To: module design
Subject: kick-off, 100G short-reach transceiver

Data-centre customers want a hot-pluggable QSFP28 100G SR4 transceiver for their switches. It carries four lanes of 25.78 Gb/s each way over up to 100 m of OM4 multimode fibre. We plan 200,000 a year. The factory cost aim is 60 dollars complete, of which at most 5 for the case, latch and other mechanical parts.

**Host side.** The body follows SFF-8661: 18.35 mm wide, 8.5 mm high and 52.4 mm long inside the cage. The card edge is 16.4 x 1.0 mm with 38 contacts at 0.8 mm, 2.25 mm below the label side. Mating pushes on it with up to 60 N. Two sprung cage flaps, up to 6 N each, catch the module's shoulders 29.6 mm in front of its stop face. Latched, it must hold 125 N.

**Fibre side.** A 12-fibre MPO port to IEC 61754-7, with the guide pins (0.7 mm at 4.6 mm) on our side. The plug presses with 7.8 to 11.8 N. The port must survive a 50 N pull on the cable and reach the rack clean.

**Handling.** Technicians swap modules from the front aisle, by hand, without tools, with the rack running and the cable still in. Ports sit at 21 mm pitch, and a plug with its boot stands out 40 mm. Releasing must take less than 30 N in the cage and 10 N on the bench. In front of the cage we have 13 mm of height and 85 mm of depth.

**Power and heat.** At most 3 W from 3.3 V. The case runs at 0 to 70 °C. The only cooling is the host's heat sink, which rides on the face opposite the label, inside the cage.

**Other.** At most 50 g. The host must still pass its radiated-emission limits with every port filled.

Processes and suppliers are open.

**Design reasoning**

**What the cage and the plug leave me**

The cage fixes the body's section, and the standard puts the card 2.25 mm below the label side. With casting floors of 0.85 mm, that leaves 4.4 mm between card and floor on the heat-sink side and only 1.4 mm on the label side. Anything tall must hang under the card, toward the sink.

The MPO plug's sleeve needs a mouth 7.8 mm high. With walls round it the receptacle is 9.5 mm, which can't go into an 8.5 mm body. The port therefore sits in a nose outside the cage, 20 mm long and 11.5 mm high, inside the 13 mm allowed.

Where do the lasers go? Close behind the port would save a fibre jumper, but the dies would then be at about x = 17 mm, in front of the host's sink, with some 54 mm of 25 Gb/s track to the card's end. The plug's 11.8 N would also press on a lens glued over the dies. I put the dies at x = 51 mm, under the sink and 20 mm from the card's end, and buy a jumper with a short MT ferrule at each end. It has 0.2 mm of slack. Left to itself I expect it to bend to about R25, and to R18 at the worst tolerances, so it needs bend-insensitive fibre and a length within 0.1 mm.

**Getting it out past the flaps**

At 21 mm pitch, neighbouring bodies leave 2.65 mm between them. No finger fits there, so grips on the nose's sides are out. The handle has to reach past the 40 mm plug: a soft loop with one rail on each side of the cable and a finger web from 41.7 to 51.6 mm in front of the nose.

The loop pulls a stainless slider: two arms in side grooves, joined by a bridge under the nose. Each arm has a dip 1 mm deep for a cage flap. Latched, the casting's shoulder stands 0.5 mm over the dip. Pulled forward, a narrow tip passes between the shoulders and lifts the flap 0.9 mm on a ramp.

The ramp's angle settles the force. At 28° and dry friction of 0.4 (22°), two 6 N flaps ask 12 x tan 50° = 14 N. The arms rubbing on their floor add 5 N and the return springs 6.5 N, about 26 N in all. A 45° ramp would ask 28 N for the flaps alone and about 40 N in total. The ramp begins 0.15 mm ahead of the shoulder, so at 28° the flap reaches the shoulder's edge after 0.5/tan 28° - 0.15 = 0.8 mm. I allow 1.6 mm, because the arm's play and bending use up part of the lift.

The arms are 0.4 mm strip. A flap 2 mm from the root of the 2 mm high tip gives 6 x 2 / (2 x 0.4²/6) = 225 MPa, and the 0.2 mm corners may double that. So the 304 is half-hard. A progressive die makes the slider, with bend radii of one thickness.

Two springs of 0.3 mm wire, 1.8 mm outside, sit in wall pockets. Each has a rate of about 1.17 N/mm and is compressed from 10 mm to 8.8 mm at rest and 7.2 mm at full stroke: 2.8 N, then 6.5 N for the pair. Solid length is about 6 mm.

The loop is TPU, moulded over two pierced ears of the slider, which saves fasteners.

**A case that is also heat path and shield**

At 200,000 a year, even two minutes of milling per half would mean 13,000 machine hours, which the 5 dollar aim rules out. Folded sheet can't form the pockets, pedestals and boss. I choose two nickel-plated zinc die castings. A solid zinc body of this outline would weigh about 82 g, so the mass limit calls for deep rooms and thin floors.

The seam needs care. At 25.78 GHz half a wavelength is 5.8 mm, and the seam runs some 50 mm along each side. A ridge on the cover enters a channel in the shell and squeezes a conductive silicone bead by 20%. The ribbon leaves through a bulkhead slot 3.8 mm wide. The rear wall keeps low reliefs over the card's tracks, each 5 mm wide.

Three M1.6 screws close the case. The rear one enters a 3.2 mm boss that passes through the card. That boss takes the connector's push, 60/(3.2 x 1.0) = 19 MPa, and the castings meet on it, so the screw never clamps the laminate.

**Light and heat under the card**

A lens block of clear PPSU stands over the dies. One row of lenslets makes the light parallel, a 45° face reflects it totally (the critical angle is 38°), and a second row focuses it on the fibres; received light takes the same way back. Posts on the block locate the ferrule and a 0.2 mm spring clip holds the two together. Lasers and photodiodes are wired straight to their chips across 0.15 mm.

The chips and lasers are rated at 1.96 W, and I expect 2.5 W for the module. Filled vias and two heavy copper planes of a six-layer card are to spread the heat. The lens occupies the middle, so two pads of 10.6 x 2.3 mm sit beside it on pedestals of the shell. At 6 W/mK and 0.4 mm they make 1.4 K/W together, or 4 K for the whole 3 W. A third pad leads some heat to the cover and seats the card.

**The port**

The receptacle is PA6 V0, unfilled, because its two latch arms are 0.6 mm thick and must both fill and spring. Its flange sits in grooves of both castings. The plug's force goes through the ferrule and a stamped pin keeper to a wall in both castings. An EPDM plug keeps the port clean.

I buy the jumper, pins, screws, dies and chips.

**Order of assembly**

Solder the card, bond the dies, align and glue the lens. Clip the inner ferrule on. Fit pins, keeper and receptacle to the other end. Mould the loop on the slider. Lay gaskets and side pads in the shell, lower the slider 7.5 mm forward of its place, push it home and drop in the springs. Lower card, jumper and receptacle together. Add the cover with its pad, drive three screws, test, label and plug.

**Check against the brief**

- Cage section and length: met by the castings, 18.35 x 8.5 x 52.4 mm. A slider hanging to one side can stand up to 0.15 mm out until the cage wall pushes it back.
- Card edge: outline met, 16.4 x 1.0 mm, 2.25 mm below the label side. The 38 contacts at 0.8 mm belong to the card's artwork and are to be checked there.
- Card push of 60 N: met. The boss presses on the card with 19 MPa, against some 240 MPa for FR4 edgewise. Even free-standing, its root would see 60 x 4.9/(π x 3.4³/32) = 76 MPa, against about 220 MPa for zinc.
- Holding 125 N: to be tested. If each flap spans the arm's height, it bears on about 1.85 mm² of shoulder, above and below the tip's passage: 34 MPa.
- Release: bench met, 6.5 N of spring at full stroke, which leaves 3.5 N of the 10 N for the unloaded arms' friction. In the cage about 26 N, with little in hand; to be tested. Above 30 N, the springs must get softer or the ramp flatter.
- Room in front: met. Height is 11.5 mm of 13, depth 71.6 mm, or 73.2 mm with the slider pulled, of 85, and width 18.6 mm at 21 mm pitch.
- Swap by hand with the cable in: met by the layout, as the web starts 41.7 mm out, past the 40 mm plug. Plugging into a running host: to be tested.
- MPO port: pins met, 0.7 mm at 4.6 mm. The ferrule face lies 8.3 mm behind the catch and can give less than 0.1 mm; contact force to be tested.
- Cable pull of 50 N: to be tested. The latch arms see 17 MPa of plain tension, but the pull is off their centre and they rely on the plug's sleeve to stop them bending out. Without it, 25 N at 0.55 mm off centre would add 25 x 0.55/(2.4 x 0.6²/6) = 95 MPa, over PA6's yield of about 80 MPa dry. What the sleeve takes off must be worked out before release; if that is too little, the arms need a stronger resin. Moisture also softens them, to roughly half their spring force.
- Clean port: met by the dust plug.
- Power: 2.5 W expected against 3 W; to be tested.
- Heat: to be tested. I estimate 81 °C under the lasers with a 70 °C case, against their limit of 85 °C. This is the thinnest margin in the design, so the card's heat spreading has to be worked out from its real copper before the layout is released.
- Four lanes of 25.78 Gb/s each way, reach of 100 m and emissions: to be tested.
- Mass: met, 43 g of 50 g.
- Cost: not costed; the 60 dollars, and the 5 for mechanical parts, stay open until there are quotes. Castings, stampings, an overmoulded handle and only three screws serve it.

One more weak spot is the cover's lip over the card edge, 0.65 mm thick as the standard leaves it. A 25 N push at its tip gives 25 x 5.5 / (13.7 x 0.65²/6) = 142 MPa, so I count 25 N as its limit in handling.

design.py (build123d, millimetres) builds the pieces and their assembly, and ends with product, the parts list, where each made piece names the folder of its shop programs. Its other words: bodies: what moves as one, the first standing still; joins: how the copies of a body hold; joints: a tree, each at 0 in the pose drawn; holds_by: the pair that keeps a setting, or hand, or load; flexible: thin and springy; stops: copies that meet at the end of a range; springs: their two ends; order: each copy with the way it comes from, and how far; show: about six seconds of the product at work; stands: false if it is held, hung or bolted down; mounted: what a wall, door or bench holds; comes_out: pulls right out; part_of: the larger machine; yearly: how many are made in a year; spec: the ratings, loads, sizes and flows of such a product; tools: tool points with their payload.

FILE: design.py
"""QSFP28 100G SR4 optical transceiver, label side up. x = 0 is the face of the nose, +x goes into the cage."""
from math import radians, sqrt, tan

from build123d import *


# Castings: the outside of a QSFP module (SFF-8661)
WIDTH, HEIGHT = 18.35, 8.5
NOSE_L, NOSE_STEP = 20, 1.5
LENGTH = NOSE_L + 52.4
SINK_Z, LABEL_Z, NOSE_H = NOSE_STEP, NOSE_STEP + HEIGHT, HEIGHT + 2 * NOSE_STEP
STOP_X = LENGTH - 4.2  # meets the cage's stop tab
SHOULDER_X = STOP_X - 29.6  # the cage's latch flaps stand before it
SHOULDER_CHAMFER = 0.5  # leads a lifted flap off
STOP_W, STOP_DEPTH = 15, 1.5  # recess for the stop tab
WALL_END, OPENING = 65.1, 5.2  # the host's connector enters behind the walls
TONGUE_W, TONGUE_T, TONGUE_END = 13.7, 0.65, 70.6  # the cover's lip over the card edge
TAIL_Z = LABEL_Z - TONGUE_T - OPENING
TAIL_HOLE, TAIL_HOLE_X, TAIL_HOLE_Y = 1.7, 69.3, 6.3
EDGE_R, CORNER_R, FLOOR_R = 0.25, 0.5, 0.3
DRAFT, CORE_DRAFT = 0.5, 1.5
LABEL_X, LABEL_L, LABEL_W, LABEL_R, LABEL_T, LABEL_RECESS = 46.8, 27, 15, 1.2, 0.1, 0.15

# Card edge of a QSFP module: 16.4 x 1, 2.25 from the label side
CARD_W, CARD_T, CARD_END, CARD_BEVEL = 16.4, 1, STOP_X + 2.5, 0.3
CARD_Z = LABEL_Z - 2.25
SEAM = CARD_Z - CARD_T
BOARD_X, NECK_Y, BOARD_Y = 36.5, 5.6, 7.1  # narrower inside the walls
BOARD_OUTLINE = [(BOARD_X, NECK_Y), (42.1, NECK_Y), (43.6, BOARD_Y), (63.2, BOARD_Y), (64.3, CARD_W / 2), (CARD_END, CARD_W / 2)]
BOARD_ROOF = CARD_Z + 0.15  # the cover clears the thickest card, 1.1
KEY_X, KEY_L, KEY_Y = 39.5, 2, 4.9  # ribs that stand in the board's notches
TRACK_ROOM = 0.3

# Screws (JCIS 10-70, countersunk)
THREAD, PITCH, CLEARANCE_HOLE = 1.6, 0.35, 1.8
HEAD_D, HEAD_RIM, HEAD_SUNK, COUNTERBORE = 2.4, 0.1, 0.3, 2.7
NOSE_SCREWS, REAR_SCREW = [(13.4, 6.9), (13.4, -6.9)], (63.4, 0)
SCREW_SEATS = [*((at, NOSE_H) for at in NOSE_SCREWS), (REAR_SCREW, LABEL_Z)]
NOSE_SCREW_L, REAR_SCREW_L, BOSS_D = 8, 5, 3.2
BOARD_HOLE = BOSS_D + 0.1  # the rear boss passes through the board and locates it

# Slider
STRIP, BEND_R, PLAY, ARM_PLAY, STROKE = 0.4, 0.4, 0.1, 0.15, 1.6
ARM_Z, ARM_H, ARM_Y = 5.6, 6, (WIDTH - STRIP) / 2
BRIDGE_L, LUG_L, STEP_Z = 7.2, 1.6, 7.3
DIP, DIP_FROM, DIP_TO = 1, 30.6, 36.8
ARM_TOP, ARM_END, TIP_H, TIP_END = ARM_Z + ARM_H / 2, SHOULDER_X - 0.4, 2, 40.9
RAMP_X, RAMP_ANGLE, RAMP_H = SHOULDER_X - 0.1, 28, DIP - PLAY
GUIDE_X, GUIDE_TOP = DIP_TO + 0.3, ARM_TOP + 0.55  # a tab that runs behind a lip of the cover and holds the arm in
WINDOW_X, WINDOW_L, WINDOW_H = 24.4, 3.5, 2.4
FINGER_X, FINGER_H, FINGER_Y = 25.3, 1.4, 6.9  # the bent tongue that carries a spring
EAR_Z, EAR_END, EAR_HOLE_X, EAR_HOLE = 2, -6.8, -4.4, 2.6
JOGGLE, JOGGLE_X, JOGGLE_ANGLE = 0.7, -0.35, 35
ARM_PATH = [(EAR_END, ARM_Y - JOGGLE), (JOGGLE_X - JOGGLE / tan(radians(JOGGLE_ANGLE)), ARM_Y - JOGGLE), (JOGGLE_X, ARM_Y),
            (DIP_FROM, ARM_Y), (DIP_TO, ARM_Y - DIP), (RAMP_X, ARM_Y - DIP),
            (RAMP_X + RAMP_H / tan(radians(RAMP_ANGLE)), ARM_Y - DIP + RAMP_H), (TIP_END, ARM_Y - DIP + RAMP_H)]
ARM_OUTLINE = [(BRIDGE_L, ARM_Z - ARM_H / 2), (ARM_END, ARM_Z - ARM_H / 2), (ARM_END, ARM_Z - TIP_H / 2), (TIP_END, ARM_Z - TIP_H / 2),
               (TIP_END, ARM_Z + TIP_H / 2), (ARM_END, ARM_Z + TIP_H / 2), (ARM_END, GUIDE_TOP), (GUIDE_X, GUIDE_TOP), (GUIDE_X, ARM_TOP),
               (LUG_L + STROKE, ARM_TOP), (LUG_L + STROKE, STEP_Z), (EAR_END, STEP_Z), (EAR_END, EAR_Z), (0, EAR_Z)]
ARM_CORNER_R = 0.2
GROOVE_Y = WIDTH / 2 - STRIP - ARM_PLAY
DIP_FLOOR_Y = WIDTH / 2 - STRIP - DIP - PLAY  # backs the dip while the tip lifts a flap
FIT_SHIFT = BRIDGE_L + 0.3  # the slider is lowered on this far forward, then pushed home

# Return springs
SPRING_D, SPRING_WIRE, SPRING_COILS, SPRING_FREE = 1.8, 0.3, 18, 10
SPRING_X, SPRING_Y = 16.5, 7.6
SPRING_L = FINGER_X - SPRING_X

# Pull tab
TAB_W, TAB_FRONT, TAB_REAR, TAB_R, TAB_EDGE_R = 18.6, -51.6, -0.8, 4.6, 0.4
RAIL_W, RAIL_H, RAIL_Z = 2.1, 2.7, 1.2
WAVE_X, WAVE_L, WAVE_H = -32.5, 25, 2.1
BLOCK_X, BLOCK_Z, BLOCK_CHAMFER = -8.3, 9, 1.4
WEB_END, WEB_T = -41.7, 1
OVAL_X, OVAL_L, OVAL_W, OVAL_DEPTH = -45.9, 10.4, 4, 0.2

# MPO port (IEC 61754-7)
AXIS_Z = 6
PORT_W, PORT_H, PORT_X, KEY_SLOT_W, KEY_SLOT_H = 8.7, 5.1, 5.5, 3.1, 0.8
SLEEVE_W, SLEEVE_H, FUNNEL, FUNNEL_ANGLE = 12.7, 7.8, 1, 40
CATCH_X, CATCH_SLOPE, CATCH_GAP, RIDGE_GAP = 2, 0.3, 8.6, 9.6
FACE_X = CATCH_X + 8.3  # where the ferrules meet
PORT_END = FACE_X + 0.1
LATCH_T = 0.6  # lies between the plug's ridge and its sleeve, 10.85 inside, which slides over the latches and locks them
LATCH_H, LATCH_TIP, LATCH_ROOT_R, LATCH_ROOM = 2.4, 0.4, 0.4, 0.8
LATCH_ROOT = PORT_X + LATCH_ROOT_R
RECEPTACLE_W, RECEPTACLE_H = 14.5, 9.5
FLANGE_W, FLANGE_X, FLANGE_END = 15.5, 9.6, 11.2
SNOUT_W, SNOUT_H, FERRULE_FLOAT = 8.5, 4.6, 0.15

# Short MT ferrules (face to IEC 61754-5), their pins and keeper
MT_W, MT_H, MT_L = 6.4, 2.5, 4
MT_FLANGE_W, MT_FLANGE_H, MT_FLANGE_L = 7, 3, 1
PIN_D, PIN_PITCH, PIN_OUT, PIN_NECK, PIN_HEAD = 0.7, 4.6, 2.5, 0.4, 0.6
FIBRE_PITCH, RIBBON_W, RIBBON_T, RIBBON_CREST = 0.25, 3.1, 0.3, (32.5, 3.8)
BOOT_W, BOOT_H = 3.6, 1.4  # room round the fibres where they leave a ferrule
KEEPER_X, KEEPER_T = FACE_X + MT_L, 0.2
SNOUT_END = KEEPER_X - MT_FLANGE_L - PLAY
KEEPER_SLOTS = [(-PIN_PITCH / 2, PIN_NECK + PLAY, PIN_NECK), (0, BOOT_W, BOOT_H), (PIN_PITCH / 2, PIN_NECK + PLAY, PIN_NECK)]

# Optics on the board
LENS_X, LENS_L, LENS_W, LENS_H, LENS_AXIS, LENS_WALL = 49, 6.6, 9, 3.2, 1.9, 1
MIRROR_X, MIRROR_W, MIRROR_PAST, RECESS_H, WIRE_ROOM = 2.2, 3.6, 0.2, 1.2, 0.9
POST_D, POST_L, POST_TIP = PIN_D - 0.01, 1.3, 0.4
INDEX, DIE_FOCUS, FIBRE_FOCUS, APERTURE, LENSLET_H = 1.636, 0.35, 0.5, 0.24, 0.05
ARRAY, CARRIER, ARRAY_X, ARRAY_Y = (0.3, 1, 0.15), (1, 1.4, 0.1), LENS_X + MIRROR_X, 1
CARRIER_SHIFT = (CARRIER[0] - ARRAY[0]) / 2  # the array lies at its carrier's rear edge, level with the chip
CHIP, CHIP_Y, DIE_GAP = (2, 2.4, 0.25), 1.5, 0.15  # each array is bonded straight to its chip, across this gap
CHIP_X = ARRAY_X + ARRAY[0] / 2 + DIE_GAP + CHIP[0] / 2
BARB, BARB_W, BARB_H, CLIP_LEAD = 0.4, 2, 0.8, 0.7
CLIP_T, CLIP_R, CLIP_Z, CLIP_LEAN = 0.2, 0.8, 2.2, 10
CLIP_FRONT, CLIP_REAR = (-MT_L - CLIP_T / 2, 0.3), (LENS_L + CLIP_T / 2, -0.6)  # its tips
CLIP_SLOT, CLIP_WINDOW, CLIP_WEB = (3.8, 0.6), (BARB_W + 2 * PLAY, BARB_H), 0.5

# Heat: a strip on each side of the lens leads it to the heat-sink side; a pad behind the dies adds the cover and seats the board
PAD_END = LENS_X + LENS_L
SINK_PAD_L, SINK_PAD_W, SINK_PAD_T, SINK_PAD_R, SINK_PAD_GAP = 10.6, 2.3, 0.5, 0.5, 0.4
SINK_PAD_X, SINK_PAD_Y = PAD_END - SINK_PAD_L / 2, BOARD_Y - SINK_PAD_W / 2
PAD_L, PAD_W, PAD_R, PAD_T, PAD_GAP = 8, 9, 0.8, 1, 0.75
PAD_X = PAD_END - PAD_L / 2

# Rooms in both castings as half outlines at the seam
FLOOR, LEDGE_Y, NECK_ROOM, ROOM_Y = 0.85, 4.7, NECK_Y + PLAY, BOARD_Y + PLAY
SADDLE_X, BAY_X, BAY_END = KEEPER_X - 0.7, KEEPER_X + 2.9, WALL_END - 0.9
SEAT, SNOUT_ROOM, ROOM_PLAY = 0.1, 10, 0.25  # play at a seat's floor and, with the draft, at the seam
BAY = [(BAY_X, LEDGE_Y), (27, LEDGE_Y), (28, NECK_ROOM), (36.5, NECK_ROOM), (37.5, LEDGE_Y), (41.2, LEDGE_Y), (43.7, ROOM_Y), (BAY_END, ROOM_Y)]

# Seam: a ridge of the cover enters a channel in the shell and squeezes a conductive gasket
CHANNEL_W, RIDGE_W, RIDGE_H, SEAM_LAND = 0.7, 0.6, 0.4, 0.6
GASKET_W, GASKET_H, GASKET_SQUEEZE = 0.5, 0.8, 0.2
CHANNEL_Z, INSET = SEAM - RIDGE_H - GASKET_H * (1 - GASKET_SQUEEZE), SEAM_LAND + CHANNEL_W / 2
SEAM_PATH = [(BAY_X - INSET, 2.6), (BAY_X - INSET, LEDGE_Y + INSET), (26.6, LEDGE_Y + INSET), (27.6, NECK_ROOM + INSET),
             (41.6, NECK_ROOM + INSET), (43.1, ROOM_Y + INSET), (63.2, ROOM_Y + INSET)]

# Dust plug
CAP_L, CAP_W, CAP_H = 3.8, 14, 10.4
GRIP_T, GRIP_ROOT_R, GRIP_OUTLINE = 3, 0.7, [(-14.2, 6.3), (-10.3, 6.3), (-8, 4.2), (1 - CAP_L, 4.2)]
FLUTE_X, FLUTE_PITCH, FLUTE_W, FLUTE_DEPTH, FLUTE_LENGTHS = -13, 1.55, 1.1, 0.5, (11, 11, 9.6, 7, 7, 7)
STEM_L, STEM_W, STEM_H = 9.2, PORT_W + 0.3, PORT_H + 0.6  # squeezed in the port
PIN_ROOM_X, PIN_ROOM_W = FACE_X - PIN_OUT - 1, PIN_PITCH + 1.6
RIB_L, RIB_W, RIB_H, RIB_PITCH = 5, 1.4, SLEEVE_H + 0.6, 6  # squeezed between the mouth's roof and floor

FROM_X, STANDING = (Align.MIN, Align.CENTER, Align.CENTER), (Align.CENTER, Align.CENTER, Align.MIN)


def lean(depth, angle=DRAFT):
    """What a drafted face gains over that depth."""
    return depth * tan(radians(angle))


def mirrored(half):
    """The whole outline from its +y half."""
    return [*((x, -y) for x, y in half), *half[::-1]]


def prism(outline, z0, z1, angle=DRAFT, r=0, end_r=0):
    """An outline at z0, with corners of r, that narrows by the draft angle on its way to z1."""
    with BuildPart() as part:
        with BuildSketch(Plane.XY.offset(z0)) as plan:
            Polygon(*outline, align=None)
            if r:
                fillet(plan.vertices(), r)
        extrude(amount=abs(z1 - z0), dir=(0, 0, z1 - z0))
        draft(part.faces().filter_by(Plane.XY, reverse=True), Plane((0, 0, z0), z_dir=(0, 0, z1 - z0)), angle)
        if end_r:
            fillet(part.edges().filter_by_position(Axis.Z, z1 - 0.01, z1 + 0.01), end_r)
    return part.part


def pad(x0, x1, width, z0, z1, angle=DRAFT, r=0, end_r=0):
    """A drafted rectangle on the centre line."""
    return prism(mirrored([(x0, width / 2), (x1, width / 2)]), z0, z1, angle, r, end_r)


def side_groove(z, x0=-1):
    """Room for a slider's arm, from the seam to z."""
    floor = [(x0, GROOVE_Y), (DIP_FROM - FIT_SHIFT, GROOVE_Y), (DIP_TO - FIT_SHIFT, DIP_FLOOR_Y), (SHOULDER_X, DIP_FLOOR_Y)]
    shoulder = [(SHOULDER_X, WIDTH / 2 - SHOULDER_CHAMFER), (SHOULDER_X + (SHOULDER_CHAMFER + 1) / tan(radians(RAMP_ANGLE)), WIDTH / 2 + 1)]
    return prism([*floor, *shoulder, (x0, WIDTH / 2 + 1)], SEAM, z)


def side_notch(x0, x1, y, z):
    """A notch in the side, in to y and from the seam to z."""
    return prism([(x0, y), (x1, y), (x1, WIDTH), (x0, WIDTH)], SEAM, z)


def both_sides(part):
    return [part, part.mirror(Plane.XZ)]


def along_seam(width, height, short=0, bead=False):
    """A drafted bar that hangs from the seam, or a round bead about z = 0, along one side; it ends short of the channel by so much."""
    (x0, y0), *corners, (x1, y1) = SEAM_PATH
    with BuildPart() as run:
        with BuildLine():
            FilletPolyline((x0, y0 + short), *corners, (x1 - short, y1), radius=INSET)
        with BuildSketch(Plane.XZ.offset(-y0 - short)):
            with Locations((x0, 0 if bead else SEAM - height / 2)):
                SlotOverall(height, width, rotation=90) if bead else Trapezoid(width, height, 90 - CORE_DRAFT, rotation=180)
        sweep()
    return run.part


def casting(nose_z, face_z, length):
    """What shell and cover share, from the seam outward: nose, body, rooms for port and board, and the ferrule's saddle."""
    out = 1 if face_z > SEAM else -1
    with BuildPart() as part:
        add(pad(0, length, WIDTH + 2 * lean(NOSE_STEP), nose_z, SEAM))
        add(pad(NOSE_L, length + 1, 2 * WIDTH, nose_z, face_z), mode=Mode.SUBTRACT)
        fillet(part.edges().filter_by(Axis.X).filter_by(lambda e: abs(e.center().Z - SEAM) > 1), EDGE_R)
        for x0, x1, width, radii in ((-1, FLANGE_END, RECEPTACLE_W + 2 * ROOM_PLAY, (CORNER_R, FLOOR_R)), (FLANGE_X, SADDLE_X, SNOUT_ROOM, (CORNER_R, FLOOR_R)),
                                     (FLANGE_X - ROOM_PLAY + SEAT, FLANGE_END + ROOM_PLAY + SEAT, FLANGE_W + 2 * ROOM_PLAY, (0.2, 0))):
            add(pad(x0, x1, width, SEAM, AXIS_Z + out * (RECEPTACLE_H / 2 + SEAT), CORE_DRAFT, *radii), mode=Mode.SUBTRACT)
        add(prism(mirrored(BAY), SEAM, face_z - out * FLOOR, CORE_DRAFT, CORNER_R, FLOOR_R), mode=Mode.SUBTRACT)
        add(pad(SADDLE_X - 1, KEEPER_X + KEEPER_T + SEAT, MT_FLANGE_W + ROOM_PLAY, SEAM, AXIS_Z + out * (MT_FLANGE_H / 2 + SEAT), CORE_DRAFT), mode=Mode.SUBTRACT)
        with Locations(Pos(*REAR_SCREW, SEAM) * Rot(90 - 90 * out, 0, 0)):
            Cone(BOSS_D / 2, BOSS_D / 2 + 0.1, abs(face_z - SEAM) - FLOOR, align=STANDING)
    return part.part


def make_shell(tapped=True):
    """The heat-sink side, which carries all the rest."""
    with BuildPart() as shell:
        add(casting(0, SINK_Z, LENGTH))
        # Tail with the cage's stop face and two windows
        add(pad(WALL_END, LENGTH + 1, 2 * WIDTH, SEAM, TAIL_Z), mode=Mode.SUBTRACT)
        add(pad(STOP_X, LENGTH + 2, STOP_W, SINK_Z, SINK_Z + STOP_DEPTH, CORE_DRAFT, CORNER_R), mode=Mode.SUBTRACT)
        with Locations(*[(TAIL_HOLE_X, y) for y in (TAIL_HOLE_Y, -TAIL_HOLE_Y)]):
            add(pad(-TAIL_HOLE / 2, TAIL_HOLE / 2, TAIL_HOLE, TAIL_Z, SINK_Z + 1, CORE_DRAFT, 0.3), mode=Mode.SUBTRACT)
        # Ways for the slider's arms, tips and bridge, and the spring pockets
        bridge_end = BRIDGE_L + lean(SEAM)
        pocket = (SPRING_X - lean(SPRING_D), FINGER_X + 2 * STRIP, SPRING_Y - SPRING_D / 2 - PLAY)
        for way in (side_groove(ARM_Z - ARM_H / 2 - ARM_PLAY), side_notch(-1, bridge_end, GROOVE_Y, -1), side_notch(*pocket, ARM_Z - SPRING_D / 2 - SEAT),
                    side_notch(ARM_END - 1, TIP_END + 2 * PLAY, DIP_FLOOR_Y, ARM_Z - TIP_H / 2 - ARM_PLAY)):
            add(both_sides(way), mode=Mode.SUBTRACT)
        add(pad(-1, bridge_end, 2 * WIDTH, 0, STRIP + PLAY), mode=Mode.SUBTRACT)
        chamfer(shell.edges().filter_by(Axis.X).filter_by_position(Axis.Z, STRIP, STRIP + 2 * PLAY), EDGE_R)
        # Room for the pins' heads, the ribbon's slot through the bulkhead, and the gaskets' channels
        add(pad(KEEPER_X, KEEPER_X + KEEPER_T + PIN_HEAD + 2 * PLAY, PIN_PITCH + PIN_D + 0.3, SEAM, AXIS_Z - 0.5, CORE_DRAFT), mode=Mode.SUBTRACT)
        add(pad(KEEPER_X, BAY_X + 1, BOOT_W + 2 * PLAY, SEAM, AXIS_Z - BOOT_H / 2 - PLAY, CORE_DRAFT), mode=Mode.SUBTRACT)
        add(both_sides(along_seam(CHANNEL_W, SEAM - CHANNEL_Z)), mode=Mode.SUBTRACT)
        # For the board: relief under its tracks, ribs for its notches, pedestals that take its heat, and the boss through its hole
        add(both_sides(track_relief(SEAM, SEAM - TRACK_ROOM)), mode=Mode.SUBTRACT)
        add(both_sides(Pos(0, (KEY_Y + NECK_Y) / 2) * pad(KEY_X - KEY_L / 2, KEY_X + KEY_L / 2, NECK_Y - KEY_Y, SEAM, CARD_Z, CORE_DRAFT, 0.3)))
        pedestal = pad(PAD_END - SINK_PAD_L - PLAY, PAD_END + PLAY, SINK_PAD_W + 1, SEAM - SINK_PAD_GAP, SINK_Z + FLOOR, -CORE_DRAFT, CORNER_R)
        add(both_sides(Pos(0, SINK_PAD_Y + 0.5) * pedestal & pad(0, LENGTH, 2 * ROOM_Y + SEAM_LAND, SEAM, 0)))
        with Locations((*REAR_SCREW, SEAM)):
            Cone(BOSS_D / 2, BOSS_D / 2 - lean(CARD_T, CORE_DRAFT), BOARD_ROOF - SEAM, align=STANDING)
        for x, y, top, tip in screw_holes() if tapped else []:
            with Locations((x, y, top)):
                Hole(THREAD / 2, top - tip + 1.5 * PITCH)
                Hole((THREAD - PITCH) / 2, top - tip + 3 * PITCH)
    return shell.part


def track_relief(z0, z1):
    """Keeps the rear wall off the board's tracks."""
    return prism([(BAY_END - 1, BOSS_D / 2 + 0.2), (WALL_END + 1, BOSS_D / 2 + 0.2), (WALL_END + 1, BOARD_Y - 0.3), (BAY_END - 1, BOARD_Y - 0.3)], z0, z1)


def screw_holes():
    """Where each screw enters the shell, and where it ends."""
    return [*((*at, SEAM, NOSE_H - HEAD_SUNK - NOSE_SCREW_L) for at in NOSE_SCREWS), (*REAR_SCREW, BOARD_ROOF, LABEL_Z - HEAD_SUNK - REAR_SCREW_L)]

def make_cover():
    """The label side."""
    with BuildPart() as cover:
        add(casting(NOSE_H, LABEL_Z, WALL_END + lean(NOSE_H - SEAM)))
        add(pad(WALL_END - 1, TONGUE_END, TONGUE_W, LABEL_Z, LABEL_Z - TONGUE_T, r=0.6))
        add(pad(LABEL_X - LABEL_L / 2 - 0.5, LABEL_X + LABEL_L / 2 + 0.5, LABEL_W + 0.6, LABEL_Z, LABEL_Z - LABEL_RECESS, 10, 0.8), mode=Mode.SUBTRACT)
        # Grooves for the arms, and flared slots for their guide tabs; the lug that is left in front ends the slider's stroke
        slot_top, lip = GUIDE_TOP + PLAY, ARM_Y - DIP + STRIP / 2 + PLAY + lean(GUIDE_TOP - ARM_TOP, 25)
        slot = pad(GUIDE_X - STROKE - 0.5, SHOULDER_X, 2 * lip, ARM_TOP, slot_top, 25) & side_groove(slot_top + 1)
        for way in (side_groove(STEP_Z + ARM_PLAY), side_groove(ARM_TOP + ARM_PLAY, LUG_L), slot):
            add(both_sides(way), mode=Mode.SUBTRACT)
        # Room for the board, the pedestal over its pad, and the ridges of the seam
        add(prism(mirrored([(x - PLAY, y + PLAY) for x, y in BOARD_OUTLINE]), SEAM, BOARD_ROOF, CORE_DRAFT), mode=Mode.SUBTRACT)
        add(both_sides(track_relief(BOARD_ROOF, CARD_Z + TRACK_ROOM)), mode=Mode.SUBTRACT)
        add(pad(PAD_X - PAD_L / 2 - 0.3, PAD_END + 0.3, PAD_W + 0.6, LABEL_Z - FLOOR, CARD_Z + PAD_GAP, 10, 1))
        add(both_sides(along_seam(RIDGE_W, RIDGE_H, (CHANNEL_W - RIDGE_W) / 2)))
        for at, z in SCREW_SEATS:
            with BuildSketch(Plane.XZ.offset(-at[1])):
                seat = z - HEAD_SUNK - HEAD_RIM - HEAD_D / 2  # apex of the countersink
                hole = [(0, SEAM), (CLEARANCE_HOLE / 2 + lean(z - SEAM, CORE_DRAFT), SEAM), (CLEARANCE_HOLE / 2, seat + CLEARANCE_HOLE / 2),
                        (COUNTERBORE / 2, seat + COUNTERBORE / 2), (COUNTERBORE / 2 + lean(HEAD_SUNK, CORE_DRAFT), z), (0, z)]
                Polygon(*[(at[0] + r, h) for r, h in hole], align=None)
            revolve(axis=Axis((*at, 0), (0, 0, 1)), mode=Mode.SUBTRACT)
    return cover.part


def make_gasket():
    """One side's bead before it is squeezed; z = 0 is its middle."""
    return along_seam(GASKET_W, GASKET_H, PLAY, bead=True)


def make_slider():
    """Two arms on a bridge. The cage's flaps drop into the arms' dips; the tips' ramps lift them out."""
    with BuildPart() as arm:
        with BuildSketch():
            with BuildLine():
                FilletPolyline(*ARM_PATH, radius=BEND_R + STRIP / 2)
            trace(line_width=STRIP)
        extrude(amount=NOSE_H)
        with BuildSketch(Plane.XZ) as side:
            Polygon((0, BEND_R + STRIP), (BRIDGE_L, BEND_R + STRIP), *ARM_OUTLINE, align=None)
            fillet(side.vertices().filter_by_position(Axis.Y, 1, NOSE_H), ARM_CORNER_R)
            with Locations((WINDOW_X + WINDOW_L / 2, ARM_Z)):
                RectangleRounded(WINDOW_L, WINDOW_H, ARM_CORNER_R, mode=Mode.SUBTRACT)
            with Locations((EAR_HOLE_X, (EAR_Z + STEP_Z) / 2)):
                Circle(EAR_HOLE / 2, mode=Mode.SUBTRACT)
        extrude(amount=-WIDTH, mode=Mode.INTERSECT)
        with BuildSketch(Plane.XY.offset(ARM_Z)):
            with BuildLine():
                FilletPolyline((WINDOW_X, ARM_Y), (FINGER_X + STRIP / 2, ARM_Y), (FINGER_X + STRIP / 2, FINGER_Y), radius=BEND_R + STRIP / 2)
            trace(line_width=STRIP)
        extrude(amount=FINGER_H / 2, both=True)
    with BuildPart() as slider:
        with BuildSketch(Plane.YZ):
            with BuildLine():
                FilletPolyline((-ARM_Y, EAR_Z - 0.5), (-ARM_Y, STRIP / 2), (ARM_Y, STRIP / 2), (ARM_Y, EAR_Z - 0.5), radius=BEND_R + STRIP / 2)
            trace(line_width=STRIP)
        extrude(amount=BRIDGE_L)
        add(both_sides(arm.part))
    return slider.part


def wave(z, x0=TAB_FRONT - 1, x1=TAB_REAR):
    """The line of the pull tab's rails at height z, in the side view."""
    with BuildLine() as line:
        last = Line((x0, z), (WAVE_X - WAVE_L / 2, z))
        for step, rise in ((-1, 0.5), (1, 0.5), (2, 0)):
            last = TangentArc(last @ 1, (WAVE_X + step * WAVE_L / 4, z + rise * WAVE_H), tangent=last % 1)
        Line(last @ 1, (x1, z))
    return line.line


def make_pull_tab(cored=True):
    """Moulded over the slider's ears."""
    top, inner = RAIL_Z + RAIL_H, TAB_W - 2 * RAIL_W
    with BuildPart() as tab:
        # Side view: the waved rail, and the block that holds the slider's ear
        with BuildSketch(Plane.XZ) as side:
            with BuildLine():
                add([wave(RAIL_Z), wave(top, x1=BLOCK_X)])
                Line((TAB_FRONT - 1, RAIL_Z), (TAB_FRONT - 1, top))
                back = Polyline((TAB_REAR, RAIL_Z), (TAB_REAR - lean(BLOCK_Z), BLOCK_Z - BLOCK_CHAMFER), (TAB_REAR - BLOCK_CHAMFER, BLOCK_Z), (BLOCK_X / 2, BLOCK_Z))
                crown = TangentArc(back @ 1, (BLOCK_X + 0.2, BLOCK_Z - 0.7), tangent=(-1, 0))
                Line(crown @ 1, (BLOCK_X, top))
            make_face()
            fillet(side.vertices().filter_by_position(Axis.X, BLOCK_X - 0.1, BLOCK_X + 0.3), 1.2)
            fillet(side.vertices().filter_by_position(Axis.X, TAB_REAR - BLOCK_CHAMFER - 0.1, 0), 0.7)
        extrude(amount=TAB_W, both=True)
        # Plan: a loop that is open toward the module
        add(pad(TAB_FRONT, NOSE_L, TAB_W, RAIL_Z - 0.1, NOSE_H, r=TAB_R), mode=Mode.INTERSECT)
        add(pad(TAB_FRONT + RAIL_W, NOSE_L, inner + 0.1, NOSE_H, 0, r=TAB_R - RAIL_W), mode=Mode.SUBTRACT)
        fillet([edge for edge in tab.edges() if is_sharp(tab.part, edge)], TAB_EDGE_R)
        # Finger web with its oval panel
        with BuildSketch(Plane.XY.offset(RAIL_Z + RAIL_H / 2)):
            with Locations((TAB_FRONT + RAIL_W / 2, 0)):
                RectangleRounded(-TAB_FRONT, TAB_W - RAIL_W, TAB_R - RAIL_W / 2, align=FROM_X[:2])
            with Locations((WEB_END, 0)):
                RectangleRounded(-TAB_FRONT, inner + 0.4, 1.5, align=FROM_X[:2], mode=Mode.SUBTRACT)
            split(bisect_by=Plane.YZ.offset(WEB_END + 1.4), keep=Keep.BOTTOM)
        extrude(amount=WEB_T / 2, both=True)
        with BuildSketch(Plane.XY.offset(RAIL_Z + (RAIL_H + WEB_T) / 2)):
            with Locations((OVAL_X, 0)):
                SlotOverall(OVAL_L, OVAL_W, rotation=90)
        extrude(amount=-OVAL_DEPTH, taper=20, mode=Mode.SUBTRACT)
        if cored:
            add(make_slider(), mode=Mode.SUBTRACT)
    return tab.part


def is_sharp(part, edge):
    """Whether the two faces at this edge meet in a corner."""
    a, b = [face.normal_at(edge @ 0.5) for face in part.faces() if any(edge.is_same(e) for e in face.edges())]
    return a.get_angle(b) > 45


def make_spring():
    with BuildPart() as spring:
        with BuildSketch():
            Circle(SPRING_D / 2)
            Circle(SPRING_D / 2 - SPRING_WIRE, mode=Mode.SUBTRACT)
        extrude(amount=SPRING_L)
    return spring.part


def latch_passages():
    """The two passages from the rear that shape the latches' catches and take the plug's ridges."""
    with BuildPart() as passages:
        with BuildSketch():
            Polygon((CATCH_X - CATCH_SLOPE, CATCH_GAP / 2), (FLANGE_END, CATCH_GAP / 2), (FLANGE_END, RIDGE_GAP / 2), (CATCH_X, RIDGE_GAP / 2), align=None)
            mirror(about=Plane.XZ)
        extrude(amount=LATCH_H / 2, both=True)
    return passages.part


def make_receptacle():
    """Along the port's axis, its mouth at x = 0 and its key slot toward the heat-sink side."""
    with BuildPart() as body:
        with BuildSketch(Plane.YZ.offset(FLANGE_X)):
            RectangleRounded(RECEPTACLE_W, RECEPTACLE_H, 0.8)
        extrude(amount=-FLANGE_X, taper=DRAFT)
        with BuildSketch(Plane.YZ.offset(FLANGE_X)):
            RectangleRounded(FLANGE_W, RECEPTACLE_H, 0.5)
        extrude(amount=FLANGE_END - FLANGE_X)
        with BuildSketch(Plane.YZ.offset(FLANGE_END)):
            RectangleRounded(SNOUT_W, SNOUT_H, 0.8)
        extrude(amount=SNOUT_END - FLANGE_END, taper=DRAFT)
        # Rooms for the plug's sleeve, its housing and key with their funnel, the latches' spread and the ferrule
        mouth, port = 2 * lean(PORT_X), 2 * lean(PORT_END - PORT_X)
        with BuildSketch(Plane.YZ):
            RectangleRounded(SLEEVE_W + mouth, SLEEVE_H + mouth, 0.5)
        extrude(amount=PORT_X, taper=DRAFT, mode=Mode.SUBTRACT)
        with BuildSketch(Plane.YZ.offset(PORT_X)):
            RectangleRounded(PORT_W + port, PORT_H + port, 0.4)
            Rectangle(KEY_SLOT_W + port, PORT_H / 2 + KEY_SLOT_H, align=(Align.CENTER, Align.MAX))
        extrude(amount=PORT_END - PORT_X, taper=DRAFT, mode=Mode.SUBTRACT)
        with BuildSketch(Plane.YZ.offset(PORT_X)):
            RectangleRounded(PORT_W + 2 * FUNNEL, PORT_H + 2 * FUNNEL, 0.4 + FUNNEL)
        extrude(amount=FUNNEL / tan(radians(FUNNEL_ANGLE)), taper=FUNNEL_ANGLE, mode=Mode.SUBTRACT)
        with BuildSketch(Plane.YZ.offset(PORT_X)):
            Rectangle(SLEEVE_W, LATCH_H + 2 * LATCH_ROOM)
        extrude(amount=LATCH_ROOT - PORT_X, taper=DRAFT, mode=Mode.SUBTRACT)
        with BuildSketch(Plane.YZ.offset(SNOUT_END)):
            Rectangle(MT_W + 2 * FERRULE_FLOAT, MT_H + 2 * FERRULE_FLOAT)
        extrude(amount=FACE_X - SNOUT_END, taper=DRAFT, mode=Mode.SUBTRACT)
        # Latches: a lead-in of 30 degrees for the plug, a chamfer for its sleeve, and a rounded root behind the sleeve's room
        inner, outer, hook = RIDGE_GAP / 2, RIDGE_GAP / 2 + LATCH_T, CATCH_GAP / 2
        with BuildSketch() as latch:
            Polygon((LATCH_TIP, inner + 0.1), (LATCH_TIP + (inner + 0.1 - hook) / tan(radians(30)), hook), (CATCH_X - CATCH_SLOPE, hook), (CATCH_X, inner),
                    (PORT_END, inner), (PORT_END, SLEEVE_W / 2), (LATCH_ROOT, SLEEVE_W / 2), (LATCH_ROOT, outer),
                    (CATCH_X, outer), (LATCH_TIP + 0.5, outer - 0.05), (LATCH_TIP, outer - 0.3), align=None)
            fillet(latch.vertices().sort_by_distance((LATCH_ROOT, outer))[0], LATCH_ROOT_R)
            mirror(about=Plane.XZ)
        extrude(amount=LATCH_H / 2, both=True)
        add(latch_passages(), mode=Mode.SUBTRACT)
    return body.part


def make_ferrule():
    """MT ferrule, its polished face at x = 0."""
    with BuildPart() as ferrule:
        Box(MT_L, MT_W, MT_H, align=FROM_X)
        with Locations((MT_L - MT_FLANGE_L, 0, 0)):
            Box(MT_FLANGE_L, MT_FLANGE_W, MT_FLANGE_H, align=FROM_X)
        with BuildSketch(Plane.YZ):
            with GridLocations(PIN_PITCH, 0, 2, 1):
                Circle(PIN_D / 2)
        extrude(amount=MT_L, mode=Mode.SUBTRACT)
    return ferrule.part


def make_ribbon():
    """Twelve bend-insensitive fibres from the port's ferrule to the lens's; a bow of R37 gives them 0.2 of slack."""
    start, crest, end = Vector(KEEPER_X, AXIS_Z), Vector(RIBBON_CREST), Vector(LENS_X - MT_L, SEAM - LENS_AXIS)
    with BuildPart() as ribbon:
        with BuildSketch(Plane.XZ):
            with BuildLine():
                for a, b in ((start, crest), (crest, end)):
                    first = TangentArc(a, (a + b) / 2, tangent=(1, 0))
                    TangentArc(first @ 1, b, tangent=first % 1)
            trace(line_width=RIBBON_T)
        extrude(amount=RIBBON_W / 2, both=True)
    return ribbon.part


def make_guide_pin():
    """Along x, with the ferrule's face at x = 0."""
    r, neck, end = PIN_D / 2, MT_L + KEEPER_T + 0.05, MT_L + KEEPER_T + PIN_HEAD
    with BuildPart() as pin:
        with BuildSketch():
            Polygon((-PIN_OUT, 0), (end, 0), (end, r), (neck, r), (neck, PIN_NECK / 2), (MT_L, PIN_NECK / 2), (MT_L, r),
                    (0.5 - PIN_OUT, r), (-PIN_OUT, r / 2), align=None)
        revolve(axis=Axis.X)
    return pin.part


def make_keeper():
    """Straddles the pins' necks and the fibres."""
    with BuildPart() as keeper:
        with BuildSketch():
            RectangleRounded(MT_FLANGE_W, MT_FLANGE_H, 0.2)
            for at, width, height in KEEPER_SLOTS:
                with Locations((at, height / 2)):
                    RectangleRounded(width, MT_FLANGE_H, 0.2, align=(Align.CENTER, Align.MAX), mode=Mode.SUBTRACT)
        extrude(amount=KEEPER_T)
    return keeper.part


def lenslet(focus):
    """A hyperboloid, which makes all the light from its focus parallel; its tip is at the origin and looks along -z."""
    radius, rim = focus * (INDEX - 1), APERTURE / 2
    curve = [(r, r**2 / (radius + sqrt(radius**2 + (INDEX**2 - 1) * r**2))) for r in (rim * k / 6 for k in range(7))]
    with BuildPart() as part:
        with BuildSketch(Plane.XZ):
            with BuildLine():
                Spline(*curve)
                Polyline(curve[-1], (rim, 2 * LENSLET_H), (0, 2 * LENSLET_H), (0, 0))
            make_face()
        revolve(axis=Axis.Z)
    return part.part


def make_lens():
    """Stands on the board at z = 0, its fibre face at x = 0. Light runs from a die through lenslet, mirror and lenslet to a fibre."""
    die_lenslet, fibre_lenslet, die_vertex = lenslet(DIE_FOCUS), lenslet(FIBRE_FOCUS), CARRIER[2] + ARRAY[2] + DIE_FOCUS
    lanes = [side * ARRAY_Y + (k - 1.5) * FIBRE_PITCH for side in (1, -1) for k in range(4)]
    with BuildPart() as lens:
        for z in (0, LENS_H):
            add(pad(-1, LENS_L, LENS_W, LENS_AXIS, z, r=CORNER_R))
        split(bisect_by=Plane.YZ)
        # Room for the dies and their wires
        for x, z in ((LENS_WALL, die_vertex + LENSLET_H), (MIRROR_X + APERTURE, WIRE_ROOM)):
            add(pad(x, LENS_L - LENS_WALL, LENS_W - 2 * LENS_WALL, 0, z, 3, 0.3), mode=Mode.SUBTRACT)
        add([Pos(MIRROR_X, y, die_vertex) * die_lenslet for y in lanes])
        # The 45 degree face that reflects totally, and the slope that spreads the clip
        floor, rear = LENS_AXIS - MIRROR_PAST, MIRROR_X + 1
        with BuildSketch(Plane.XZ):
            Polygon((MIRROR_X + LENS_AXIS - LENS_H, LENS_H), (MIRROR_X + MIRROR_PAST, floor), (rear - 0.2, floor), (rear, LENS_H), align=None)
        extrude(amount=MIRROR_W / 2, both=True, mode=Mode.SUBTRACT)
        with BuildSketch(Plane.XZ):
            Polygon((LENS_L - CLIP_LEAD, LENS_H), (LENS_L, LENS_AXIS + 0.1), (LENS_L, LENS_H), align=None)
        extrude(amount=LENS_W, both=True, mode=Mode.SUBTRACT)
        # Recess with a lenslet before each fibre, and posts with tapered tips for the MT ferrule
        with BuildSketch(Plane.YZ):
            with Locations((0, LENS_AXIS)):
                RectangleRounded(MIRROR_W, RECESS_H, 0.3)
        extrude(amount=FIBRE_FOCUS + LENSLET_H, taper=3, mode=Mode.SUBTRACT)
        add([Pos(FIBRE_FOCUS, y, LENS_AXIS) * Rot(0, 90, 0) * fibre_lenslet for y in lanes])
        with BuildSketch(Plane.YZ):
            with Locations(*[(y / 2, LENS_AXIS) for y in (PIN_PITCH, -PIN_PITCH)]):
                Circle(POST_D / 2)
        extrude(amount=-POST_L)
        chamfer(lens.edges().group_by(Axis.X)[0], (POST_D - POST_TIP) / 2)
        # Barb for the clip
        with BuildSketch(Plane.XZ):
            with Locations((LENS_L, LENS_AXIS)):
                Polygon((-CLIP_LEAD, 0), (BARB, 0), (BARB, 0.1), (-CLIP_LEAD, LENS_H - LENS_AXIS), align=None)
        extrude(amount=BARB_W / 2, both=True)
    return lens.part


def clip_path():
    """Tip, corner, corner and tip of the clip's middle line, in x and z."""
    corner = lambda tip, way: (tip[0] + way * lean(CLIP_Z - tip[1], CLIP_LEAN), CLIP_Z)
    return [CLIP_FRONT, corner(CLIP_FRONT, -1), corner(CLIP_REAR, 1), CLIP_REAR]


def make_clip():
    """Spans the inner ferrule and the lens, and presses them together with 5 N; x = 0 is the lens's face, z = 0 the fibres' plane."""
    with BuildPart() as clip:
        with BuildSketch(Plane.XZ):
            with BuildLine():
                FilletPolyline(*clip_path(), radius=CLIP_R + CLIP_T / 2)  # fitted, its back bows 0.25 toward the lens
            trace(line_width=CLIP_T)
        extrude(amount=MT_W / 2, both=True)
        for (x, z), tilt, start, size in ((CLIP_FRONT, -CLIP_LEAN, 0, CLIP_SLOT), (CLIP_REAR, CLIP_LEAN, CLIP_WEB, CLIP_WINDOW)):
            with Locations(Pos(x, 0, z) * Rot(0, tilt, 0) * Pos(0, 0, start)):
                Box(2 * CLIP_T, *size, align=STANDING, mode=Mode.SUBTRACT)
    return clip.part


def make_board():
    """Optics side up."""
    with BuildPart() as board:
        with BuildSketch() as outline:
            Polygon(*mirrored(BOARD_OUTLINE), align=None)
            chamfer(outline.vertices().group_by(Axis.X)[-1], CARD_BEVEL)
            fillet(outline.vertices().filter_by_position(Axis.X, BOARD_X, WALL_END), CORNER_R)
            with Locations(*[(KEY_X, side * (KEY_Y + 0.9)) for side in (1, -1)]):
                RectangleRounded(KEY_L + 0.3, 2, CORNER_R, mode=Mode.SUBTRACT)
            with Locations(REAR_SCREW):
                Circle(BOARD_HOLE / 2, mode=Mode.SUBTRACT)
        extrude(amount=CARD_T)
        chamfer(board.edges().filter_by(Axis.Y).group_by(Axis.X)[-1], CARD_BEVEL - 0.01)
    return board.part


def make_chip():
    with BuildPart() as chip:
        Box(*CHIP, align=STANDING)
    return chip.part

def make_array():
    """Four lasers or photodiodes, each with anode and cathode on top, on an insulating ceramic carrier."""
    with BuildPart() as array:
        with Locations((-CARRIER_SHIFT, 0, 0)):
            Box(*CARRIER, align=STANDING)
        with Locations((0, 0, CARRIER[2])):
            Box(*ARRAY, align=STANDING)
    return array.part


def die_cut(length, width, r, thickness):
    with BuildPart() as part:
        with BuildSketch():
            RectangleRounded(length, width, r)
        extrude(amount=thickness)
    return part.part


def make_thermal_pad():
    return die_cut(PAD_L, PAD_W, PAD_R, PAD_T)


def make_sink_pad():
    return die_cut(SINK_PAD_L, SINK_PAD_W, SINK_PAD_R, SINK_PAD_T)


def make_label():
    return die_cut(LABEL_L, LABEL_W, LABEL_R, LABEL_T)


def make_screw(length):
    """Countersunk, with a cross recess; z = 0 is the top of the head."""
    r, head = THREAD / 2, HEAD_D / 2
    with BuildPart() as screw:
        with BuildSketch(Plane.XZ):
            Polygon((0, 0), (0, -length), (r - 0.15, -length), (r, 0.15 - length), (r, r - head - HEAD_RIM), (head, -HEAD_RIM), (head, 0), align=None)
        revolve(axis=Axis.Z)
        for plane in (Plane.XZ, Plane.YZ):
            with BuildSketch(plane):
                Polygon((-0.8, 0), (-0.25, -0.8), (0.25, -0.8), (0.8, 0), align=None)
            extrude(amount=0.2, both=True, mode=Mode.SUBTRACT)
    return screw.part


def make_dust_plug():
    """Along the port's axis; x = 0 is the face that meets the nose."""
    with BuildPart() as grip:
        with BuildSketch() as plan:
            Polygon(*mirrored(GRIP_OUTLINE), align=None)
            fillet(plan.vertices().filter_by_position(Axis.X, GRIP_OUTLINE[0][0] - 1, -CAP_L), 1.2)
        extrude(amount=GRIP_T / 2, both=True)
        fillet(grip.edges().filter_by(Plane.XY), 0.4)
        for side in (1, -1):
            with BuildSketch(Plane.XY.offset(side * GRIP_T / 2)):
                for k, length in enumerate(FLUTE_LENGTHS):
                    with Locations((FLUTE_X + k * FLUTE_PITCH, 0)):
                        SlotOverall(length, FLUTE_W, rotation=90)
            extrude(amount=-side * FLUTE_DEPTH, taper=15, mode=Mode.SUBTRACT)
    with BuildPart() as plug:
        with BuildSketch(Plane.YZ):
            RectangleRounded(CAP_W, CAP_H, 0.9)
        extrude(amount=-CAP_L)
        fillet(plug.edges().filter_by(Plane.YZ), 0.3)
        add(grip.part)
        at_root = plug.edges().filter_by_position(Axis.X, -CAP_L - 0.01, -CAP_L + 0.01)
        fillet([edge for edge in at_root if edge.bounding_box().size.Z <= GRIP_T and abs(edge.center().Z) < GRIP_T], GRIP_ROOT_R)
        # The stem is forked round the guide pins and necked for the latches' hooks; its ribs steady it in the mouth
        with BuildSketch(Plane.YZ):
            RectangleRounded(STEM_W, STEM_H, 0.6)
        extrude(amount=STEM_L)
        chamfer(plug.faces().sort_by(Axis.X)[-1].edges(), 0.4)
        with BuildSketch():
            with Locations((PIN_ROOM_X, 0)):
                RectangleRounded(STEM_L, PIN_ROOM_W, CORNER_R, align=FROM_X[:2])
            with Locations(*[(0, side * (CATCH_GAP / 2 - PLAY + 1)) for side in (1, -1)]):
                RectangleRounded(CATCH_X + CORNER_R, 2, CORNER_R, align=FROM_X[:2])
        extrude(amount=STEM_H, both=True, mode=Mode.SUBTRACT)
        with BuildSketch(Plane.YZ):
            with GridLocations(RIB_PITCH, 0, 2, 1):
                RectangleRounded(RIB_W, RIB_H, 0.4)
        ribs = extrude(amount=RIB_L - 1)
        extrude(ribs.faces().group_by(Axis.X)[-1], 1, taper=20)
    return plug.part


ON_BOARD = Pos(0, 0, SEAM) * Rot(180, 0, 0)  # the board's optics side faces the shell
AT_LENS = ON_BOARD * Pos(LENS_X, 0, LENS_AXIS)

if __name__ == "__main__":
    spring, ferrule, pin = make_spring(), make_ferrule(), make_guide_pin()
    nose_screw, array, chip = make_screw(NOSE_SCREW_L), make_array(), make_chip()
    gasket, sink_pad = make_gasket(), make_sink_pad()
    assembly = Compound(children=[
        make_shell(),  # Shell-1
        make_cover(),  # Cover-1
        *[Pos(0, 0, CHANNEL_Z + GASKET_H / 2) * Rot(turn, 0, 0) * gasket for turn in (0, 180)],  # Seam gasket
        make_slider(),  # Latch slider-1
        make_pull_tab(),  # Pull tab-1
        *[Pos(SPRING_X, y, ARM_Z) * Rot(0, 90, 0) * spring for y in (-SPRING_Y, SPRING_Y)],  # Return spring
        Pos(0, 0, AXIS_Z) * make_receptacle(),  # MPO receptacle-1
        Pos(FACE_X, 0, AXIS_Z) * ferrule,  # MT ferrule-1
        AT_LENS * Rot(0, 0, 180) * ferrule,  # MT ferrule-2
        make_ribbon(),  # Fibre ribbon-1
        *[Pos(FACE_X, y / 2, AXIS_Z) * pin for y in (-PIN_PITCH, PIN_PITCH)],  # Guide pin
        Plane.YZ.shift_origin((0, 0, AXIS_Z)).offset(KEEPER_X).location * make_keeper(),  # Pin keeper-1
        ON_BOARD * Pos(0, 0, -CARD_T) * make_board(),  # Circuit board-1
        ON_BOARD * Pos(ARRAY_X, ARRAY_Y) * array,  # Laser array-1
        ON_BOARD * Pos(ARRAY_X, -ARRAY_Y) * array,
        ON_BOARD * Pos(CHIP_X, CHIP_Y) * chip,  # Driver chip-1
        ON_BOARD * Pos(CHIP_X, -CHIP_Y) * chip,  # Amplifier chip-1
        ON_BOARD * Pos(LENS_X, 0) * make_lens(),  # Lens block-1
        AT_LENS * make_clip(),  # Ferrule clip-1
        Pos(PAD_X, 0, CARD_Z) * make_thermal_pad(),  # Thermal pad-1
        *[Pos(SINK_PAD_X, y, SEAM - SINK_PAD_GAP) * sink_pad for y in (-SINK_PAD_Y, SINK_PAD_Y)],  # Sink-side thermal pad
        *[Pos(*at, NOSE_H - HEAD_SUNK) * nose_screw for at in NOSE_SCREWS],  # Nose screw
        Pos(*REAR_SCREW, LABEL_Z - HEAD_SUNK) * make_screw(REAR_SCREW_L),  # Rear screw-1
        Pos(LABEL_X, 0, LABEL_Z - LABEL_RECESS) * make_label(),  # Label-1
        Pos(0, 0, AXIS_Z) * make_dust_plug(),  # Dust plug-1
    ])


def screw_entry(length):
    thread = {"male": True, "d": THREAD, "pitch": PITCH, "from": [0, 0, -0.8], "to": [0, 0, -length]}
    return {"bought": f"countersunk precision screw M1.6 x {length}, head {HEAD_D}, cross recess, with locking patch", "material": "stainless steel 304", "finish": "stainless steel", "threads": [thread]}


JUMPER = "fibre jumper with two short MT ferrules, no boots, 12 x bend-insensitive OM4 50/125, 38.9 +-0.1 long"
DIES = ("Laser array-1", "Photodiode array-1", "Driver chip-1", "Amplifier chip-1")
SINK_PADS = ["Sink-side thermal pad-1", "Sink-side thermal pad-2"]
UP, DOWN, FRONT = [0, 0, 1], [0, 0, -1], [-1, 0, 0]
product = {
    "name": "QSFP28 100G SR4 optical transceiver",
    "yearly": 200000,
    "pieces": {
        "Shell": {"folder": "shell", "material": "zinc", "finish": "nickel",
                  "threads": [{"male": False, "d": THREAD, "pitch": PITCH, "from": [x, y, top], "to": [x, y, tip - 1.5 * PITCH]} for x, y, top, tip in screw_holes()]},
        "Cover": {"folder": "cover", "material": "zinc", "finish": "nickel"},
        "Seam gasket": {"folder": "gasket", "material": "silicone", "finish": "dark grey rubber"},  # conductive, filled with nickel-graphite
        "Latch slider": {"folder": "slider", "material": "stainless steel 304", "finish": "stainless steel"},  # half-hard strip
        "Pull tab": {"folder": "pull_tab", "material": "TPU", "finish": "#e6dfc3 plastic"},
        "Return spring": {"folder": "spring", "material": "stainless steel 304", "finish": "stainless steel"},  # hard-drawn spring wire
        "MPO receptacle": {"folder": "receptacle", "material": "PA6 V0", "finish": "black plastic"},  # unfilled, so that the thin latches fill and spring
        "Pin keeper": {"folder": "keeper", "material": "stainless steel 304", "finish": "stainless steel"},  # half-hard strip
        "Circuit board": {"folder": "board", "material": "FR4", "finish": "green"},  # low-loss laminate
        "Lens block": {"folder": "lens", "material": "PPSU", "finish": "clear"},
        "Ferrule clip": {"folder": "clip", "material": "stainless spring steel 301", "finish": "stainless steel", "flexible": True},
        "Thermal pad": {"folder": "thermal_pad", "material": "silicone", "finish": "grey rubber"},  # soft, ceramic-filled gap pad of 6 W/mK
        "Sink-side thermal pad": {"folder": "sink_pad", "material": "silicone", "finish": "grey rubber"},  # the same grade
        "Label": {"folder": "label", "material": "PET", "finish": "white plastic"},
        "Dust plug": {"folder": "dust_plug", "material": "rubber EPDM", "finish": "#24252b rubber"},
        "MT ferrule": {"bought": JUMPER, "material": "PPS-GF40", "finish": "dark grey plastic"},  # its fibres are not drawn
        "Fibre ribbon": {"bought": JUMPER, "material": "glass", "finish": "#4fb8c4 plastic", "flexible": True},  # glass in acrylate
        "Guide pin": {"bought": "MT guide pin 0.7 x 7.3, grooved", "material": "stainless steel 420", "finish": "stainless steel"},
        "Laser array": {"bought": "VCSEL laser array 1 x 4 on a ceramic carrier, contacts on top, 850 nm, 25 Gb/s, 0.06 W", "material": "gallium arsenide", "finish": "gold"},
        "Photodiode array": {"bought": "PIN photodiode array 1 x 4 on a ceramic carrier, contacts on top, 850 nm, 25 Gb/s", "material": "gallium arsenide", "finish": "gold"},
        "Driver chip": {"bought": "laser driver chip with retimer, 4 x 25 Gb/s, bare die, 1 W", "material": "silicon", "finish": "dark grey"},
        "Amplifier chip": {"bought": "transimpedance amplifier chip with retimer, 4 x 25 Gb/s, bare die, 0.9 W", "material": "silicon", "finish": "dark grey"},
        "Nose screw": screw_entry(NOSE_SCREW_L),
        "Rear screw": screw_entry(REAR_SCREW_L),
    },
    "bodies": {"module": ["Shell-1"], "slider": ["Latch slider-1", "Pull tab-1"], "plug": ["Dust plug-1"]},
    "joins": [["Pull tab-1", "Latch slider-1", "overmould"], ["Lens block-1", "Circuit board-1", "glue"], ["Ferrule clip-1", "Lens block-1", "snap"],
              *[[die, "Circuit board-1", "glue"] for die in DIES],  # silver adhesive; the bond wires (gold from die to die, aluminium to the board) are not drawn
              ["Thermal pad-1", "Cover-1", "glue"], *[[copy, "Shell-1", "glue"] for copy in SINK_PADS],  # the pads hold by their own tack
              ["Label-1", "Cover-1", "glue"]],
    "joints": [
        {"name": "release", "type": "slide", "on": "module", "moves": "slider", "at": [0, 0, ARM_Z], "axis": FRONT, "range": [0, STROKE]},
        {"name": "unplug", "type": "slide", "on": "module", "moves": "plug", "at": [0, 0, AXIS_Z], "axis": FRONT, "range": [0, 12],
         "comes_out": True, "holds_by": ["Dust plug-1", "MPO receptacle-1"]},
    ],
    "stops": [{"joint": "release", "at": 0, "between": ["Latch slider-1", "Shell-1"]},
              {"joint": "release", "at": STROKE, "between": ["Latch slider-1", "Cover-1"]},
              {"joint": "unplug", "at": 0, "between": ["Dust plug-1", "MPO receptacle-1"]}],
    "springs": [{"copy": f"Return spring-{k}", "from": ["module", [SPRING_X, y, ARM_Z]], "to": ["slider", [FINGER_X, y, ARM_Z]]}
                for k, y in ((1, -SPRING_Y), (2, SPRING_Y))],
    "order": [
        {"group": "engine", "steps": [
            {"put": ["Circuit board-1"]},
            *[{"put": [copy], "from": DOWN, "travel": 5} for copy in (*DIES, "Lens block-1")],
            {"put": ["MT ferrule-1", "MT ferrule-2", "Fibre ribbon-1"], "from": FRONT, "travel": 5},
            {"put": ["Ferrule clip-1"], "from": DOWN, "travel": 5},
            {"put": ["Guide pin-1", "Guide pin-2"], "from": FRONT, "travel": 12},
            {"put": ["Pin keeper-1"], "from": UP, "travel": 6},
            {"put": ["MPO receptacle-1"], "from": FRONT, "travel": 12}]},
        {"group": "latch", "steps": [{"put": ["Latch slider-1"]}, {"put": ["Pull tab-1"], "from": FRONT, "travel": 10}]},  # moulded round the ears
        {"group": "lid", "steps": [{"put": ["Cover-1"]}, {"put": ["Thermal pad-1"], "from": DOWN, "travel": 5}]},
        {"put": ["Shell-1"]},
        {"put": ["Seam gasket-1", "Seam gasket-2", *SINK_PADS], "from": UP, "travel": 5},
        {"put": ["@latch"], "path": [[-FIT_SHIFT, 0, 0], [0, 0, 12]]},
        {"put": ["Return spring-1", "Return spring-2"], "from": UP, "travel": 8},
        {"put": ["@engine"], "from": UP, "travel": 12},
        {"put": ["@lid"], "from": UP, "travel": 10},
        {"put": ["Nose screw-1", "Nose screw-2", "Rear screw-1"], "from": UP, "travel": 12},
        {"put": ["Label-1"], "from": UP, "travel": 5},
        {"put": ["Dust plug-1"], "from": FRONT, "travel": 12},
    ],
    "show": [{"move": {"unplug": 12}, "seconds": 1.5}, {"move": {"release": STROKE}, "seconds": 1}, {"move": {"release": 0}, "seconds": 0.5},
             {"move": {"release": STROKE}, "seconds": 1}, {"move": {"release": 0}, "seconds": 0.5}, {"move": {"unplug": 0}, "seconds": 1.5}],
    "stands": False, "mounted": ["Shell-1"], "part_of": "network switch",
    "spec": {
        "size": [LENGTH - TAB_FRONT, TAB_W, NOSE_H], "grams": 43, "volts": 3.3, "watts": 2.5,
        "mates": [["Shell-1", "QSFP module"], ["MPO receptacle-1", "MPO adapter"], ["MT ferrule-1", "MT ferrule"]],
        "swap": {"pull": FRONT, "grip": "Pull tab-1", "release": "release", "tools": False},
        "work": [{"drive": "release", "by": "finger", "out": "release", "travel": STROKE, "newtons": 10}],  # what it moves are the host cage's flaps
        "loads": [{"joint": "release", "newtons": 30}, {"on": "Circuit board-1", "newtons": 60, "way": FRONT, "at": [CARD_END, 0, SEAM + CARD_T / 2]},
                  {"on": "MT ferrule-1", "newtons": 11.8, "way": [1, 0, 0]}, {"on": "MPO receptacle-1", "newtons": 50, "way": FRONT}],
    },
}
